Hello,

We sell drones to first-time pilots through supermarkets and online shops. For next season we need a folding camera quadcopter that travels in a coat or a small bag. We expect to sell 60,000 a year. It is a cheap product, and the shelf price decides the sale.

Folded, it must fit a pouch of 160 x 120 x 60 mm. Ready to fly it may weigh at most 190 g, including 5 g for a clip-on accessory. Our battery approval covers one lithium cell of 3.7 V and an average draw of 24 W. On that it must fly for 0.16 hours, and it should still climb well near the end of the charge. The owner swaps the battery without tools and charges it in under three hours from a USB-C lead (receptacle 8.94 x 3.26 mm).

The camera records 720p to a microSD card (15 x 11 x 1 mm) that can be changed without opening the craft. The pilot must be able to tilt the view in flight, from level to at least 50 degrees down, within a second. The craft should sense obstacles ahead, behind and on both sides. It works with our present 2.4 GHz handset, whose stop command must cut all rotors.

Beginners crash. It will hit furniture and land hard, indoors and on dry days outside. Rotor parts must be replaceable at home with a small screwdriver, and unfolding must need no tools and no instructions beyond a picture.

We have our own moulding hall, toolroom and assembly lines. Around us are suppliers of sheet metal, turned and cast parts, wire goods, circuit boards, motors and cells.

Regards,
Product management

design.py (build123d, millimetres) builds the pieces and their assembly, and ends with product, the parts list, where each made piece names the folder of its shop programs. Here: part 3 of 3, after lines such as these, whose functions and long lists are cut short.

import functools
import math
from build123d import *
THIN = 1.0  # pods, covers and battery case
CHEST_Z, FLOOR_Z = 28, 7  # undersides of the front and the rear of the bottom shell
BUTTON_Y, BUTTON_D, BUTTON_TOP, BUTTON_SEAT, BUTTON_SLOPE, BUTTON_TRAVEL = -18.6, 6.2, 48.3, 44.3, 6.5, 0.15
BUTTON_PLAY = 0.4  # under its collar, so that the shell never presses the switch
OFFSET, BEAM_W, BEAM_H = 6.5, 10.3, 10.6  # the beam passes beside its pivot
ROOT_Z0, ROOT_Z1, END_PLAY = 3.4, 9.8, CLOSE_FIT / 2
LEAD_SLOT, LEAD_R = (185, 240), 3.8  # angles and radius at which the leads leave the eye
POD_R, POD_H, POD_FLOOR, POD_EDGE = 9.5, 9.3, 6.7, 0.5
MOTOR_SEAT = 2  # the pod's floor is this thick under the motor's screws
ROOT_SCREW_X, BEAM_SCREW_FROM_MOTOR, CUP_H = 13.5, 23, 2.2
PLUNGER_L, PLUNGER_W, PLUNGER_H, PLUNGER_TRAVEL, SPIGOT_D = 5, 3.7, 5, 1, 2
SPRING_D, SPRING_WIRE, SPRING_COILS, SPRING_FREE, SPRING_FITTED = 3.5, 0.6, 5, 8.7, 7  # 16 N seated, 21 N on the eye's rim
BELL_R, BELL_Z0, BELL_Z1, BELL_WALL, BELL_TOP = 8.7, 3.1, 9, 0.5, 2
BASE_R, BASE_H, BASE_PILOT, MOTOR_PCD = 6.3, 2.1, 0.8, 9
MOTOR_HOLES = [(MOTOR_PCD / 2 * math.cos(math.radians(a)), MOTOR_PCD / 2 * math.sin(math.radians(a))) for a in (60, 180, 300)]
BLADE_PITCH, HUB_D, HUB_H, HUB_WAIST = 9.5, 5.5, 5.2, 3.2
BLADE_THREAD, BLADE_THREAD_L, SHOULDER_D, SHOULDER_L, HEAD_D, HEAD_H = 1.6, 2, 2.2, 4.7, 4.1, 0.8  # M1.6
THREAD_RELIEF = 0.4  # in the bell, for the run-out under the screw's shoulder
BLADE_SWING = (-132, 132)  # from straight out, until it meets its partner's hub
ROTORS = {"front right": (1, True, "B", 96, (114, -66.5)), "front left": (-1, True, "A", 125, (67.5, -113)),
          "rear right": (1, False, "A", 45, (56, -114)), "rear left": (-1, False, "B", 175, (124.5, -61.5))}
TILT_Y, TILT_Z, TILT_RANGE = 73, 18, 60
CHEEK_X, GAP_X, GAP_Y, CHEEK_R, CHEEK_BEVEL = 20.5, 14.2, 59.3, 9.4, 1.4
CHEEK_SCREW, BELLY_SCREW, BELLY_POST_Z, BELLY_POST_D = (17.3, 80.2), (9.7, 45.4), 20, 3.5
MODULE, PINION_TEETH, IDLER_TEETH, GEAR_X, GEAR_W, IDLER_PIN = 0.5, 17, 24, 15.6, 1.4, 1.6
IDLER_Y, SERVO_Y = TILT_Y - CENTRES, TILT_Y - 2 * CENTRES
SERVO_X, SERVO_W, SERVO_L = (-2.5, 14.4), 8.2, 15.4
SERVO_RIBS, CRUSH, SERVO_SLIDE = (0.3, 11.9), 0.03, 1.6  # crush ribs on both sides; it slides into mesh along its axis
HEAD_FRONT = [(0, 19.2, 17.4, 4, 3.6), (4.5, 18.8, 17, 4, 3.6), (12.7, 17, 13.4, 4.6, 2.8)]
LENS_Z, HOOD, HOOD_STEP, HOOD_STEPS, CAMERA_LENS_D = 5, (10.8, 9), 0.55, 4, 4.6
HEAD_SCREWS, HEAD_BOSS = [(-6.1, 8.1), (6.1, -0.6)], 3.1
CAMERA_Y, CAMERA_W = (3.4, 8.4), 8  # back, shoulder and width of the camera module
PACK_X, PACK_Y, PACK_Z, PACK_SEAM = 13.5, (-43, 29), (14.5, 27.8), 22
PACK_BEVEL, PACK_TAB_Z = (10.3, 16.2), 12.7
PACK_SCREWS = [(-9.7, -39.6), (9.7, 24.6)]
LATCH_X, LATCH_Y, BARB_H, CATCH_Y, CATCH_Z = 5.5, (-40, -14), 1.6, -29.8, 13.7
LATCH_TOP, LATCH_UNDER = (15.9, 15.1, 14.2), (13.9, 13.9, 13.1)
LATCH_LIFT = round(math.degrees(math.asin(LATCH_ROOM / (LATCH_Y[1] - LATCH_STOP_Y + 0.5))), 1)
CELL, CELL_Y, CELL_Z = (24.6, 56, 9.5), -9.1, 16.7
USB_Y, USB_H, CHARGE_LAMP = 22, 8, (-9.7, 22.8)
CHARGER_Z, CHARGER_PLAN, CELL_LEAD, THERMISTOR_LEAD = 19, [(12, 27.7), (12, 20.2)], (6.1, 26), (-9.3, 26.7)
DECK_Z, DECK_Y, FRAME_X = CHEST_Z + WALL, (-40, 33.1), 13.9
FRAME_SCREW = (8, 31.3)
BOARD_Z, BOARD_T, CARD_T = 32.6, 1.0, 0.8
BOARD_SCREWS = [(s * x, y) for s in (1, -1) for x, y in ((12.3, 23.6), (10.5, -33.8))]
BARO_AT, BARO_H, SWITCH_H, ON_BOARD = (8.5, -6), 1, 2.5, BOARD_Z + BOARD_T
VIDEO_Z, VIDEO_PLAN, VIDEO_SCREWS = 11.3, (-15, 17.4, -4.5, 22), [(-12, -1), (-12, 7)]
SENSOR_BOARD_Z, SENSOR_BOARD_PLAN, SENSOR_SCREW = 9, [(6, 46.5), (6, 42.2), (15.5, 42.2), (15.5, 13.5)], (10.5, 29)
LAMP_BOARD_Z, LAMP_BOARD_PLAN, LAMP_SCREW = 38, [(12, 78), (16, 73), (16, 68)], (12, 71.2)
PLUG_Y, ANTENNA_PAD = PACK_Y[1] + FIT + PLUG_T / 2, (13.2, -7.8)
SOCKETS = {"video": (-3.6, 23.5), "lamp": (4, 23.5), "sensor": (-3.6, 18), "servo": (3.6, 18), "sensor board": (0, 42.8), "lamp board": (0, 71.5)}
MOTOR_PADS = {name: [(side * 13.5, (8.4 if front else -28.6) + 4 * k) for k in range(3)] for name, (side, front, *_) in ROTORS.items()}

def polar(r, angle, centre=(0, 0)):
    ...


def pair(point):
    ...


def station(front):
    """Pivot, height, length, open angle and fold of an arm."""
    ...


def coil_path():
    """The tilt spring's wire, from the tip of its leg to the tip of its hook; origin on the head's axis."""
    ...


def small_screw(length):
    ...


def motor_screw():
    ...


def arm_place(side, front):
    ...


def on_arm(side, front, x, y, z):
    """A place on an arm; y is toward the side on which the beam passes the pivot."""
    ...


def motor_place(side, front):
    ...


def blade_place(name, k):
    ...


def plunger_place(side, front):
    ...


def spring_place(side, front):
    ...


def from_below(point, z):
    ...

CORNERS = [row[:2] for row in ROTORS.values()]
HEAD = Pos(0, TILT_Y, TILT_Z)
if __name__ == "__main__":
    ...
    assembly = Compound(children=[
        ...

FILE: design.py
        *[motor_place(*c) * from_below(p, -MOTOR_SEAT) * motor_screw() for c in CORNERS for p in MOTOR_HOLES],  # Motor screw
        *[Pos(*p, DECK_Z + THIN) * small_screw(4) for p in pair(FRAME_SCREW)],  # Frame screw
        *[Pos(*p, ON_BOARD) * small_screw(4) for p in BOARD_SCREWS],  # Board screw
        *[Pos(*p, LAMP_BOARD_Z + CARD_T) * small_screw(4) for p in pair(LAMP_SCREW)],  # Lamp screw
        *[Pos(*p, VIDEO_Z + CARD_T) * small_screw(4) for p in VIDEO_SCREWS],  # Video screw
        *[Pos(*p, SENSOR_BOARD_Z + CARD_T) * small_screw(4) for p in pair(SENSOR_SCREW)],  # Sensor screw
        *[Pos(*p, TILT_Z + 1.2) * small_screw(4) for p in pair(CHEEK_SCREW)],  # Cheek screw
        *[HEAD * Pos(x, -1.2, z) * Rot(90, 0, 0) * small_screw(4) for x, z in HEAD_SCREWS],  # Camera screw
        *[Pos(*p, CHARGER_Z + CARD_T + 1.2) * small_screw(5) for p in PACK_SCREWS],  # Battery screw
    ])

    # ======== Product

    def made(name, material="ABS", finish="#2b2b2d plastic", **more):
        return {name: {"folder": name.lower().replace(" ", "_"), "material": material, "finish": finish, **more}}

    def copies(name, count, first=1):
        return [f"{name}-{k}" for k in range(first, first + count)]

    def xyz(place):
        return list(place.position)

    MOTOR = "brushless outrunner motor 1503, 4500 rpm/V, 0.2 ohm, 3.7 V 4.5 A"
    SERVO = "micro servo 2 g, 3.7 V 0.2 A, plastic gears 250:1 with slip clutch"
    SWITCH = "tactile switch PTS810, 4.2 x 3.2 x 2.5, 1.6 N, 16 V 50 mA"
    tapped = lambda point, z0, z1: {"male": False, "d": 1.6, "pitch": 0.35, "from": [*point, z0], "to": [*point, z1]}
    pieces = {}
    for name in ("Bottom shell", "Top shell", "Frame", "Power button", "Belly cover", "Yoke cap", "Camera front", "Camera back", "Battery tray", "Battery lid"):
        pieces |= made(name)
    for name in (f"{corner.capitalize()} {part}" for corner in ROTORS for part in ("arm", "cover")):  # they take the knocks
        pieces |= made(name, "PC-ABS")
    for name in ("Blade A", "Blade B"):
        pieces |= made(name, "PA6", "#303032 plastic")
    for name in ("Nose lens", "Sensor cover", "Sensor eye"):  # smoked; passes the lamps' light and infrared
        pieces |= made(name, "PC", "#1c1d20 plastic")
    for name in ("Main board", "Sensor board", "Lamp board", "Charge board"):
        pieces |= made(name, "FR4", "green")
    for name in ("Cell pad", "Small foam"):
        pieces |= made(name, "foam", "dark grey foam")
    pieces |= made("Light guide", "PC", "clear") | made("Tilt pinion", "acetal (POM)", "white plastic") | made("Tilt idler", "PA6", "white plastic")
    pieces |= made("Detent plunger", "acetal (POM)", "white plastic") | made("Detent spring", "stainless steel 304", "stainless steel")
    pieces |= made("Tilt spring", "stainless spring steel 301", "stainless steel", flexible=True)
    # Blade and motor screws have a dry nylon patch, since liquid locker cracks PC-ABS; motor screws take 0.03 N m. The patch isn't drawn
    pieces |= made("Blade screw", "cold-heading steel C10C", "nickel", threads=[{"male": True, "d": BLADE_THREAD, "pitch": 0.35, "from": [0, 0, 0], "to": [0, 0, -BLADE_THREAD_L]}])
    pieces |= {
        "Motor base": {"bought": MOTOR, "material": "aluminium", "finish": "aluminium", "grams": 0.8, "threads": [tapped(p, 0, BASE_H) for p in MOTOR_HOLES]},
        "Motor stator": {"bought": MOTOR, "material": "copper", "finish": "copper", "grams": 2.7},
        "Motor bearing": {"bought": MOTOR, "material": "steel", "finish": "steel", "grams": 0.1},
        "Motor bell": {"bought": MOTOR, "material": "steel", "finish": "nickel", "grams": 2.4,
                       "threads": [tapped(p, BELL_Z1 - THREAD_RELIEF, BELL_Z1 - BELL_TOP) for p in pair((BLADE_PITCH / 2, 0))]},
        "Motor magnets": {"bought": MOTOR, "material": "neodymium", "finish": "nickel", "grams": 0.9},
        "Servo case": {"bought": SERVO, "finish": "black plastic", "grams": 2.1},
        "Servo output": {"bought": SERVO, "finish": "white plastic", "grams": 0.1},
        "Power switch": {"bought": SWITCH, "finish": "steel", "grams": 0.05},
        "Switch plunger": {"bought": SWITCH, "finish": "black plastic", "grams": 0.01},
        "Barometer": {"bought": "pressure sensor BMP280, 3 V", "finish": "steel", "grams": 0.01},
        "Infrared emitter": {"bought": "infrared LED VSMB2020, 940 nm, 12 degree lens, 1.35 V 100 mA", "finish": "clear", "grams": 0.02},
        "Infrared receiver": {"bought": "infrared receiver module IRM-H638T, 38 kHz with daylight filter, 3.7 V 1 mA", "finish": "black plastic", "grams": 0.1},
        "Camera module": {"bought": "camera module 2 MP with lens, 3.3 V 0.3 W", "finish": "black plastic", "grams": 0.8},
        "Video board": {"bought": "WiFi video module 720p with microSD socket, 3.7 V 1 W", "finish": "green", "grams": 3.5},
        "Cell": {"bought": "lithium polymer pouch cell 952556, 3.7 V 1200 mAh 25C, with 30 A protection circuit and thermistor", "finish": "aluminium", "grams": 27},
        "Charge socket": {"bought": "USB-C receptacle, upright, six contacts, four shell stakes, 5 V 3 A", "finish": "steel", "grams": 0.5},
        "Battery socket": {"bought": "two-blade battery socket 20 A, right angle", "finish": "black plastic", "grams": 0.6},
        "Battery plug": {"bought": "two-blade battery plug 20 A, right angle", "finish": "black plastic", "grams": 0.9},
        "Shell screw": {"bought": "TAPPING 1.7x13"}, "Belly screw": {"bought": "TAPPING 1.7x6"}, "Motor screw": {"bought": "ISO7045 M1.6x4"},
        "Battery screw": {"bought": "TAPPING 1.4x5"},
        **{f"{use} screw": {"bought": "TAPPING 1.4x4"} for use in ("Cover", "Frame", "Board", "Lamp", "Cheek", "Camera", "Video", "Sensor")},
    }

    bodies = {"body": ["Bottom shell-1"],
              "camera": ["Camera front-1", "Camera back-1", "Camera module-1", "Small foam-2", "Tilt pinion-1", *copies("Camera screw", 2)],
              "idler": ["Tilt idler-1"], "servo output": ["Servo output-1", "Tilt pinion-2"],
              "button": ["Power button-1", "Switch plunger-1"],  # the switch's plunger stays behind while the button lifts through its play
              "battery": ["Battery tray-1", "Battery lid-1", "Cell-1", "Cell pad-1", "Charge board-1", "Charge socket-1", "Battery socket-1", *copies("Battery screw", 2)]}
    joints, stops, drives, followers, springs = [], [], [], [], []
    arm_steps, detent_steps, blade_steps = [], [], []
    stowed, folded, flung = {}, {}, {}
    put = lambda names, way, travel: {"put": names if isinstance(names, list) else [names], "from": way, "travel": travel}
    UP, DOWN, FORWARD, REARWARD = [0, 0, 1], [0, 0, -1], [0, 1, 0], [0, -1, 0]
    STOW = {True: (-96, -14), False: (-80, -14)}  # first blade screw and blades of a stowed rotor, from the way back to the pivot
    turn_to = lambda a: (a + 180) % 360 - 180
    for n, (name, (side, front, hand, turn, pointing)) in enumerate(ROTORS.items(), 1):
        link, cover, hand_of_arm = f"{name.capitalize()} arm-1", f"{name.capitalize()} cover-1", side * (1 if front else -1)
        fixed = [f"Motor base-{n}", f"Motor stator-{n}", *copies("Motor bearing", 2, 2 * n - 1)]
        turning, plunger, spring = [f"Motor bell-{n}", f"Motor magnets-{n}"], f"Detent plunger-{n}", f"Detent spring-{n}"
        motor_screws, screws, blade_screws = copies("Motor screw", 3, 3 * n - 2), copies("Cover screw", 4, 4 * n - 3), copies("Blade screw", 2, 2 * n - 1)
        pair_of_blades = copies(f"Blade {hand}", 2, 1 if front else 3)
        bodies[f"{name} arm"] = [link, cover, *fixed, *motor_screws, *screws]
        bodies[f"{name} rotor"] = [*turning, *blade_screws]
        spin = 1 if hand == "B" else -1
        inward = arm_place(side, front).orientation.Z + 180
        hub = inward + hand_of_arm * STOW[front][0]
        hub_turn = (hub - turn + 90) % 180 - 90
        stowed[name] = {f"{name} rotor": round(spin * hub_turn, 1)}
        joints.append({"name": f"{name} rotor", "type": "hinge", "on": f"{name} arm", "moves": f"{name} rotor", "at": xyz(motor_place(side, front)), "axis": [0, 0, spin]})
        for k in (0, 1):
            blade_name, radial = f"{name} blade {k + 1}", turn_to(turn + 180 * k - pointing[k])
            bodies[blade_name] = [pair_of_blades[k]]
            swing, flung[blade_name] = sorted(radial + spin * angle for angle in BLADE_SWING), radial
            joints.append({"name": blade_name, "type": "hinge", "on": f"{name} rotor", "moves": blade_name, "at": xyz(blade_place(name, k)), "axis": UP, "range": swing,
                           "after": {f"{name} blade {2 - k}": turn_to(turn + 180 * (1 - k) - pointing[1 - k])}, "holds_by": "load"})
            stops += [{"joint": blade_name, "at": at, "between": [pair_of_blades[k], pair_of_blades[1 - k]]} for at in swing]
            stowed[name][blade_name] = round(radial + turn_to(inward + hand_of_arm * STOW[front][1] - (turn + hub_turn + 180 * k)), 1)
        folded[name] = {f"{name} fold": station(front)[4]}
        joints.append({"name": f"{name} fold", "type": "hinge", "on": "body", "moves": f"{name} arm", "at": xyz(arm_place(side, front)), "axis": [0, 0, -hand_of_arm],
                       "range": [0, station(front)[4]], "holds_by": [plunger, link], "lifted": True})
        stops += [{"joint": f"{name} fold", "at": 0, "between": [link, "Bottom shell-1"]},
                  {"joint": f"{name} fold", "at": station(front)[4], "between": [link, "Top shell-1" if front else "Belly cover-1"]}]
        detent, inboard, seat = f"{name} detent", [-side, 0, 0], spring_place(side, front)
        bodies[detent] = [plunger]
        joints.append({"name": detent, "type": "slide", "on": "body", "moves": detent, "at": xyz(plunger_place(side, front)), "axis": inboard, "range": [0, PLUNGER_TRAVEL]})
        stops += [{"joint": detent, "at": 0, "between": [plunger, link]}, {"joint": detent, "at": PLUNGER_TRAVEL, "between": [plunger, "Bottom shell-1"]}]
        followers.append({"joint": detent, "between": [plunger, link], "toward": -1})
        springs.append({"copy": spring, "from": [detent, xyz(seat)], "to": ["body", xyz(seat * Pos(0, 0, SPRING_FITTED))]})
        detent_steps += [{"group": detent, "steps": [{"put": [plunger]}, put(spring, inboard, 8)]}, put(f"@{detent}", UP, 12)]
        # Hover takes 4.6 mN m at 6,150 rpm. With 0.29 ohm in each drive and 0.04 in cell, plug and switch, a cell at 3.7 V gives 8,250 rpm and 73 g
        # a rotor (8.3 mN m, 4.1 A), and one at 3.5 V gives 68 g; on a full cell the 4.2 A limit holds it to 74 g.
        drives.append({"joint": f"{name} rotor", "by": [f"Motor stator-{n}", f"Motor bell-{n}"], "rated": 0.006, "peak": 0.008, "speed": 46500})
        arm_steps.append({"group": f"{name} arm", "steps": [{"put": [link]}, {"put": [*fixed, *turning], "from": UP, "travel": 15}, {"put": motor_screws, "from": DOWN, "travel": 12},
                                                            {"put": [cover], "from": DOWN, "travel": 12}, {"put": screws, "from": DOWN, "travel": 10}]})
        blade_steps += [put(part, UP, 12) for parts in zip(pair_of_blades, blade_screws) for part in parts]
    for joint in joints:  # the blades are laid along the arm first, and the rear arms fold before the front ones
        if joint["name"].endswith("fold"):
            name = joint["name"][:-5]
            rear = name.replace("front", "rear")
            joint["after"] = {**stowed[rear], **folded[rear], **stowed[name]} if name != rear else stowed[name]
    NOSE_DOWN = [-1, 0, 0]
    joints += [
        {"name": "camera tilt", "type": "hinge", "on": "body", "moves": "camera", "at": xyz(HEAD), "axis": NOSE_DOWN, "range": [0, TILT_RANGE]},
        # The idler and the servo follow the head through 42.5 and 60 degrees; the servo's own end stops are left out
        {"name": "idler", "type": "hinge", "on": "body", "moves": "idler", "at": [0, IDLER_Y, TILT_Z], "axis": NOSE_DOWN},
        {"name": "servo", "type": "hinge", "on": "body", "moves": "servo output", "at": [0, SERVO_Y, TILT_Z], "axis": NOSE_DOWN},
        {"name": "power", "type": "slide", "on": "body", "moves": "button", "at": [0, BUTTON_Y, BUTTON_SEAT], "axis": DOWN, "range": [-BUTTON_PLAY, BUTTON_TRAVEL],
         "holds_by": ["Power switch-1", "Switch plunger-1"]},
        {"name": "battery", "type": "slide", "on": "body", "moves": "battery", "at": [0, 0, PACK_SEAM], "axis": REARWARD, "range": [0, 72], "comes_out": True,
         "after": {"latch": LATCH_LIFT}, "holds_by": ["latch", "Bottom shell-1"]},
    ]
    stops += [{"joint": "power", "at": -BUTTON_PLAY, "between": ["Power button-1", "Top shell-1"]}, {"joint": "power", "at": BUTTON_TRAVEL, "between": ["Switch plunger-1", "Power switch-1"]},
              {"joint": "battery", "at": 0, "between": ["Battery tray-1", "Bottom shell-1"]}, {"joint": "latch", "at": LATCH_LIFT, "between": ["latch", "Battery lid-1"]}]
    springs.append({"copy": "Tilt spring-1", "from": ["body", list(HEAD.position + coil_path()[0] @ 0)], "to": ["camera", list(HEAD.position + coil_path()[-1] @ 1)]})
    drives.append({"joint": "camera tilt", "by": ["Servo case-1", "Servo output-1"], "rated": 0.008, "peak": 0.015, "speed": 120})

    # The pod goes on before the main board, so that its leads can be plugged in. Motor leads are soldered from above before the top shell closes, and the blades come last but for the battery.
    # The spring lays the head on its lower stop. The idler rolls down the head's pinion into its bearings, and the servo slides into mesh at that angle.
    DIODES = [*copies("Infrared emitter", 4), "Infrared receiver-1"]
    order = [
        {"put": ["Bottom shell-1"]}, put("Video board-1", UP, 45), put(copies("Video screw", 2), UP, 35), put("Lamp board-1", UP, 10), put(copies("Lamp screw", 2), UP, 10),
        {"group": "camera pod", "steps": [
            {"put": ["Belly cover-1"]}, put("Sensor cover-1", DOWN, 6), put("Sensor eye-1", DOWN, 6),
            {"group": "obstacle unit", "steps": [{"put": ["Sensor board-1"]}, put(DIODES, DOWN, 5)]},
            put("@obstacle unit", UP, 20), put(copies("Sensor screw", 2), UP, 20),
            {"group": "servo", "steps": [{"put": ["Servo case-1", "Servo output-1"]}, put("Tilt pinion-2", [1, 0, 0], 5)]},
            {"group": "head", "steps": [{"put": ["Camera front-1"]}, put("Camera module-1", REARWARD, 15), put("Small foam-2", REARWARD, 10), put("Camera back-1", REARWARD, 10),
                                        put(copies("Camera screw", 2), REARWARD, 12), put("Tilt pinion-1", [1, 0, 0], 5), put("Tilt spring-1", [-1, 0, 0], 5)]},
            put("@head", UP, 25),
            {"put": ["Tilt idler-1"], "turn": {"at": [0, TILT_Y - MODULE * PINION_TEETH / 2, TILT_Z], "axis": NOSE_DOWN, "angle": 16}, "path": [[0, -1, 0.6], [0, 0, 20]]},
            {"put": ["@servo"], "path": [[-SERVO_SLIDE, 0, 0], [0, 0, 25]]},
            put("Yoke cap-1", UP, 20), put(copies("Cheek screw", 2), UP, 15)]},
        put("@camera pod", DOWN, 35), put(copies("Belly screw", 2), DOWN, 25),
        *detent_steps, *(step for group in arm_steps for step in (group, put("@" + group["group"], UP, 20))),
        put("Frame-1", UP, 30), put(copies("Frame screw", 2), UP, 15),
        {"group": "main board", "steps": [{"put": ["Main board-1"]}, put(["Power switch-1", "Switch plunger-1"], UP, 5), put("Barometer-1", UP, 5), put("Battery plug-1", DOWN, 5)]},
        put("@main board", UP, 25), put(copies("Board screw", 4), UP, 12), put("Nose lens-1", UP, 10),
        {"group": "top", "steps": [{"put": ["Top shell-1"]}, put("Power button-1", DOWN, 40), put("Light guide-1", DOWN, 40), put("Small foam-1", DOWN, 25)]},
        put("@top", UP, 40), put(copies("Shell screw", 8), DOWN, 40), *blade_steps,
        {"group": "battery", "steps": [{"put": ["Battery tray-1"]}, put("Cell-1", UP, 15), put("Cell pad-1", UP, 5),
                                       {"group": "charger", "steps": [{"put": ["Charge board-1"]}, put("Charge socket-1", UP, 6), put("Battery socket-1", UP, 9)]},
                                       put("@charger", UP, 15), put("Battery lid-1", UP, 12), put(copies("Battery screw", 2), UP, 12)]},
        put("@battery", REARWARD, 75),
    ]

    # Rails: VBAT, 3.7 V from the cell (30 A) through its protection circuit (30 A) and the blade plug (20 A); it feeds only the regulator and the main switch.
    #        VSW, from VBAT through the main switch, two transistors that conduct only while the processor holds them on; 6.5 A in hover, 17.5 A at most.
    #        VBUS, 5 V from the pack's USB-C socket to its charger, 0.6 A into the cell, whose thermistor has a third lead.
    #        +3V0, 60 mA from the main board's regulator, for processor, inertial sensor, barometer and radio, which sleep when the craft is off.
    # Rotors: VSW, a controller and three half bridges each on the main board, limited to 4.2 A by a shunt; three 28 AWG leads through the arm; sensorless, no brake or encoder.
    # Tilt servo: VSW 0.2 A and a pulse, three-way lead. Video board: VSW 0.3 A and serial, four-way lead; it feeds the camera by its own lead.
    # Obstacle unit: VSW 90 mA in bursts and data, three-way lead. Nose lamps: VSW 37 mA, switched, two-way lead.
    # Stop: the handset's stop command, the power button or a reset by the processor's watchdog opens the main switch, and all four drives are dead. Pulling the pack isolates all.
    # Each ribbon has a keyed plug that fits no other socket (JST SH with 2, 3 and 4 ways, JST SUR), and the camera's lead is a bundle of fine cores; only the leads' ways are drawn
    # A bead of hot-melt on the main board holds each motor's three leads ahead of their joints
    def cable(d, colour, *runs):
        """runs: (body, points); the way at each point follows from its neighbours."""
        points = [(body, Vector(p)) for body, run in runs for p in run]
        steps = [(b - a).normalized() for (_, a), (_, b) in zip(points, points[1:])]
        ways = [steps[0], *((a + b).normalized() for a, b in zip(steps, steps[1:])), steps[-1]]
        return {"d": d, "finish": f"{colour} rubber", "through": [[body, [round(v, 2) for v in p], [round(v, 3) for v in way]] for (body, p), way in zip(points, ways)]}

    def motor_lead(name, k):
        """Along the front of the arm, round the sleeve and up through the eye; a loop in the body gives the fold its slack."""
        side, front = ROTORS[name][:2]
        length, lane, z, leaves, r = station(front)[2], OFFSET - 2.4, 6.1 + 0.8 * k, LEAD_SLOT[0] + 4 + 23 * k, LEAD_R
        y = OFFSET + 0.9 * (1 - k)
        in_arm = [(length - 6.7, y, POD_FLOOR + 3), (length - BASE_R - 0.9, y, POD_FLOOR - 0.5), (length - 10.5, y, 3.6), (length - 17, lane + 0.5 * (2 - k), z - 0.8),
                  (length - BEAM_SCREW_FROM_MOTOR, lane - 0.3, z), (ROOT_SCREW_X + 15, lane, z), (ROOT_SCREW_X, lane, z), (8, 2.6, z), (*polar(r + 0.5, 350), z),
                  (*polar(r + 0.05, 315), z), (*polar(r + 0.05, 285 - k), z), (*polar(r, leaves + 45 - 6 * k), z), (*polar(r, leaves + 17), 7.4 + 0.15 * k), (*polar(r, leaves), ROOT_Z1 - 0.5),
                  (*polar(r, leaves - 4), ROOT_Z1 + 1.6)]
        x, y = MOTOR_PADS[name][2 - k if front else k]
        if front:
            loop = [(14.5 + k, 33.4 - 0.9 * k, 44 + 0.8 * k), (9.5 + 0.6 * k, 30 - 0.4 * k, 44.6 + 0.9 * k), (8.6 + k, 24, 43 + k)]
            in_body = [*((side * u, v, w) for u, v, w in loop), (x, y + 2, 39.5 + k), (x, y, ON_BOARD + 3), (x, y, ON_BOARD)]
        else:
            loop = [(18.8, y + 3.5, 21.5), (16.4, y + 4.5, 23.6), (15.8, y + 4.5, 28), (15.7, y + 4.5, ON_BOARD + 1), (14.7, y + 2.3, ON_BOARD + 4.2)]
            in_body = [*((side * u, v, w) for u, v, w in loop), (x, y, ON_BOARD + 1.8), (x, y, ON_BOARD)]
        return cable(0.7, ("red", "black", "white")[k], (f"{name} arm", [on_arm(side, front, *p).position for p in in_arm]), ("body", in_body))

    def ribbon(colours, *points):
        """Cores side by side, on the body."""
        return [cable(0.6, colour, ("body", [(x + 0.7 * (k - (len(colours) - 1) / 2), y, z) for x, y, z in points])) for k, colour in enumerate(colours)]

    def into(socket, z):
        x, y = SOCKETS[socket]
        return [(x, y + 5, z), (x, y, z - 4.5), (x, y, ON_BOARD)]

    cables = [motor_lead(name, k) for name in ROTORS for k in range(3)] + [
        *ribbon(("red", "black", "green", "yellow"), (0, 21, VIDEO_Z + CARD_T), (-0.5, 24, 13.4), (-2, 32, 13.6), (-3.5, 39, 20), (-3.6, 42.5, CHEST_Z), (-3.6, 42.2, 36), (-3.5, 35, 42), *into("video", 42.5)),
        *ribbon(("red", "black", "white"), (*SOCKETS["sensor board"], SENSOR_BOARD_Z + CARD_T), (-0.3, 43, 17), (-0.3, 44, CHEST_Z), (-0.5, 43.5, 38), (-1.8, 34, 45), *into("sensor", 44.5)),
        *ribbon(("orange", "red", "brown"), (3.5, SERVO_Y - SERVO_W / 2, 14), (3.3, 45, 16.5), (2.9, 43.8, 22), (2.7, 43.5, CHEST_Z), (2.3, 43, 38), (1.8, 34, 45), *into("servo", 44.5)),
        *ribbon(("red", "black"), (*SOCKETS["lamp board"], LAMP_BOARD_Z + CARD_T), (0, 71.3, 42.5), (1, 67, 46), (4.8, 50, 44), (4.8, 36, 42.5), *into("lamp", 42.3)),
        cable(1.2, "orange", ("camera", [(-2.5, TILT_Y + CAMERA_Y[0], TILT_Z + 2.5), (-4.5, TILT_Y + 1.2, TILT_Z + 1.2), (-9, TILT_Y + 0.4, TILT_Z), (-GAP_X, TILT_Y + 0.4, TILT_Z)]),
              ("body", [(-16.9, TILT_Y, TILT_Z), (-18.5, TILT_Y - 3.2, TILT_Z + 0.8), (-17.6, 65.5, 17), (-16.4, 62, 16), (-16.3, 58.5, 15.4), (-15.3, 54, 15), (-15, 43, 16), (-9, 30, 13), (-8, 21.5, VIDEO_Z + 1.4)])),
        *(cable(1.6, colour, ("battery", [(x, CELL_Y + CELL[1] / 2, PACK_SEAM + 1), (x, y - 4, PACK_SEAM + 1.6), (x, y - 0.8, PACK_SEAM), (x, y, CHARGER_Z + CARD_T)]))
          for (x, y), colour in zip(pair(CELL_LEAD), ("red", "black"))),
        cable(0.6, "white", ("battery", [(-11.3, CELL_Y + CELL[1] / 2, PACK_SEAM + 0.8), (-11.3, CHARGE_LAMP[1], PACK_SEAM + 0.8),
                                         (THERMISTOR_LEAD[0], THERMISTOR_LEAD[1] - 0.7, PACK_SEAM), (*THERMISTOR_LEAD, CHARGER_Z + CARD_T)])),
        cable(0.6, "grey", ("body", [(*ANTENNA_PAD, ON_BOARD), (13, -7.3, 38), (11.5, -2, 42.5), (9, 18, 46)])),  # aerial of the control link, a quarter wave
        cable(0.8, "grey", ("body", [(-13.5, 21, VIDEO_Z + CARD_T), (-13.6, 23, 13.2), (-14, 31, 12.8), (-14.8, 42, 11.5), (-14, 53, 9)])),  # WiFi aerial, whose far end lies free
    ]
    every = lambda poses, names: {joint: value for name in names for joint, value in poses[name].items()}
    spun = lambda turns: {f"{name} rotor": 360 * turns + stowed[name][f"{name} rotor"] for name in ROTORS}
    rear_arms, front_arms = [n for n in ROTORS if "rear" in n], [n for n in ROTORS if "front" in n]

    product = {
        "name": "Folding camera quadcopter", "yearly": 60000, "balances": True,
        "pieces": pieces, "bodies": bodies, "joints": joints, "stops": stops, "drives": drives, "followers": followers, "springs": springs, "order": order, "cables": cables,
        # Pins and legs that pass through a board are drawn only as far as its face
        "joins": [["Light guide-1", "Top shell-1", "glue"], ["Tilt pinion-1", "Camera front-1", "press"], ["Tilt pinion-2", "Servo output-1", "press"],
                  ["Power switch-1", "Main board-1", "solder"], ["Barometer-1", "Main board-1", "solder"], ["Battery plug-1", "Main board-1", "solder"],
                  ["Charge socket-1", "Charge board-1", "solder"], ["Battery socket-1", "Charge board-1", "solder"],
                  *([diode, "Sensor board-1", "solder"] for diode in DIODES),
                  ["Sensor cover-1", "Belly cover-1", "glue"], ["Sensor eye-1", "Belly cover-1", "glue"],
                  ["Small foam-1", "Top shell-1", "glue"],  # on its upper face only: the dry side rests on the barometer's vent
                  ["Small foam-2", "Camera module-1", "glue"], ["Cell pad-1", "Cell-1", "glue"]],
        "couples": [{"follows": "idler", "drive": "camera tilt", "ratio": -PINION_TEETH / IDLER_TEETH, "between": ["Tilt idler-1", "Tilt pinion-1"]},
                    {"follows": "servo", "drive": "idler", "ratio": -IDLER_TEETH / PINION_TEETH, "between": ["Tilt pinion-2", "Tilt idler-1"]}],
        "limbs": [{"name": "latch", "of": "Battery tray-1", "box": [[-LATCH_X - 0.4, LATCH_Y[0] - 0.4, PACK_TAB_Z - 0.1], [LATCH_X + 0.4, LATCH_Y[1], LATCH_TOP[0] + 0.1]],
                   "at": [0, LATCH_Y[1], PACK_Z[0] + THIN / 2], "axis": [-1, 0, 0], "range": [0, LATCH_LIFT]}],
        # The camera is the only tool. The 5 g are the whole craft's payload, 167 g at take-off less its own 162 g
        "tools": [{"on": "Camera front-1", "at": [0, TILT_Y + HEAD_FRONT[-1][0], TILT_Z + LENS_Z], "payload_kg": 0.005}],
        "show": [{"move": {"power": BUTTON_TRAVEL}, "seconds": 0.2}, {"move": {"power": 0}, "seconds": 0.2},
                 {"move": {**spun(1), **flung}, "seconds": 0.5, "steady": True},
                 {"move": {**spun(5), "camera tilt": TILT_RANGE}, "seconds": 1.6, "steady": True}, {"move": {**spun(9), "camera tilt": 0}, "seconds": 1.6, "steady": True},
                 {"move": {joint: value for joint, value in every(stowed, ROTORS).items() if "blade" in joint}, "seconds": 0.7},
                 {"move": every(folded, rear_arms), "seconds": 0.9}, {"move": every(folded, front_arms), "seconds": 0.9}],
        "spec": {"grams": 162, "volts": 3.7, "watts": 24, "run_hours": 0.16},
    }
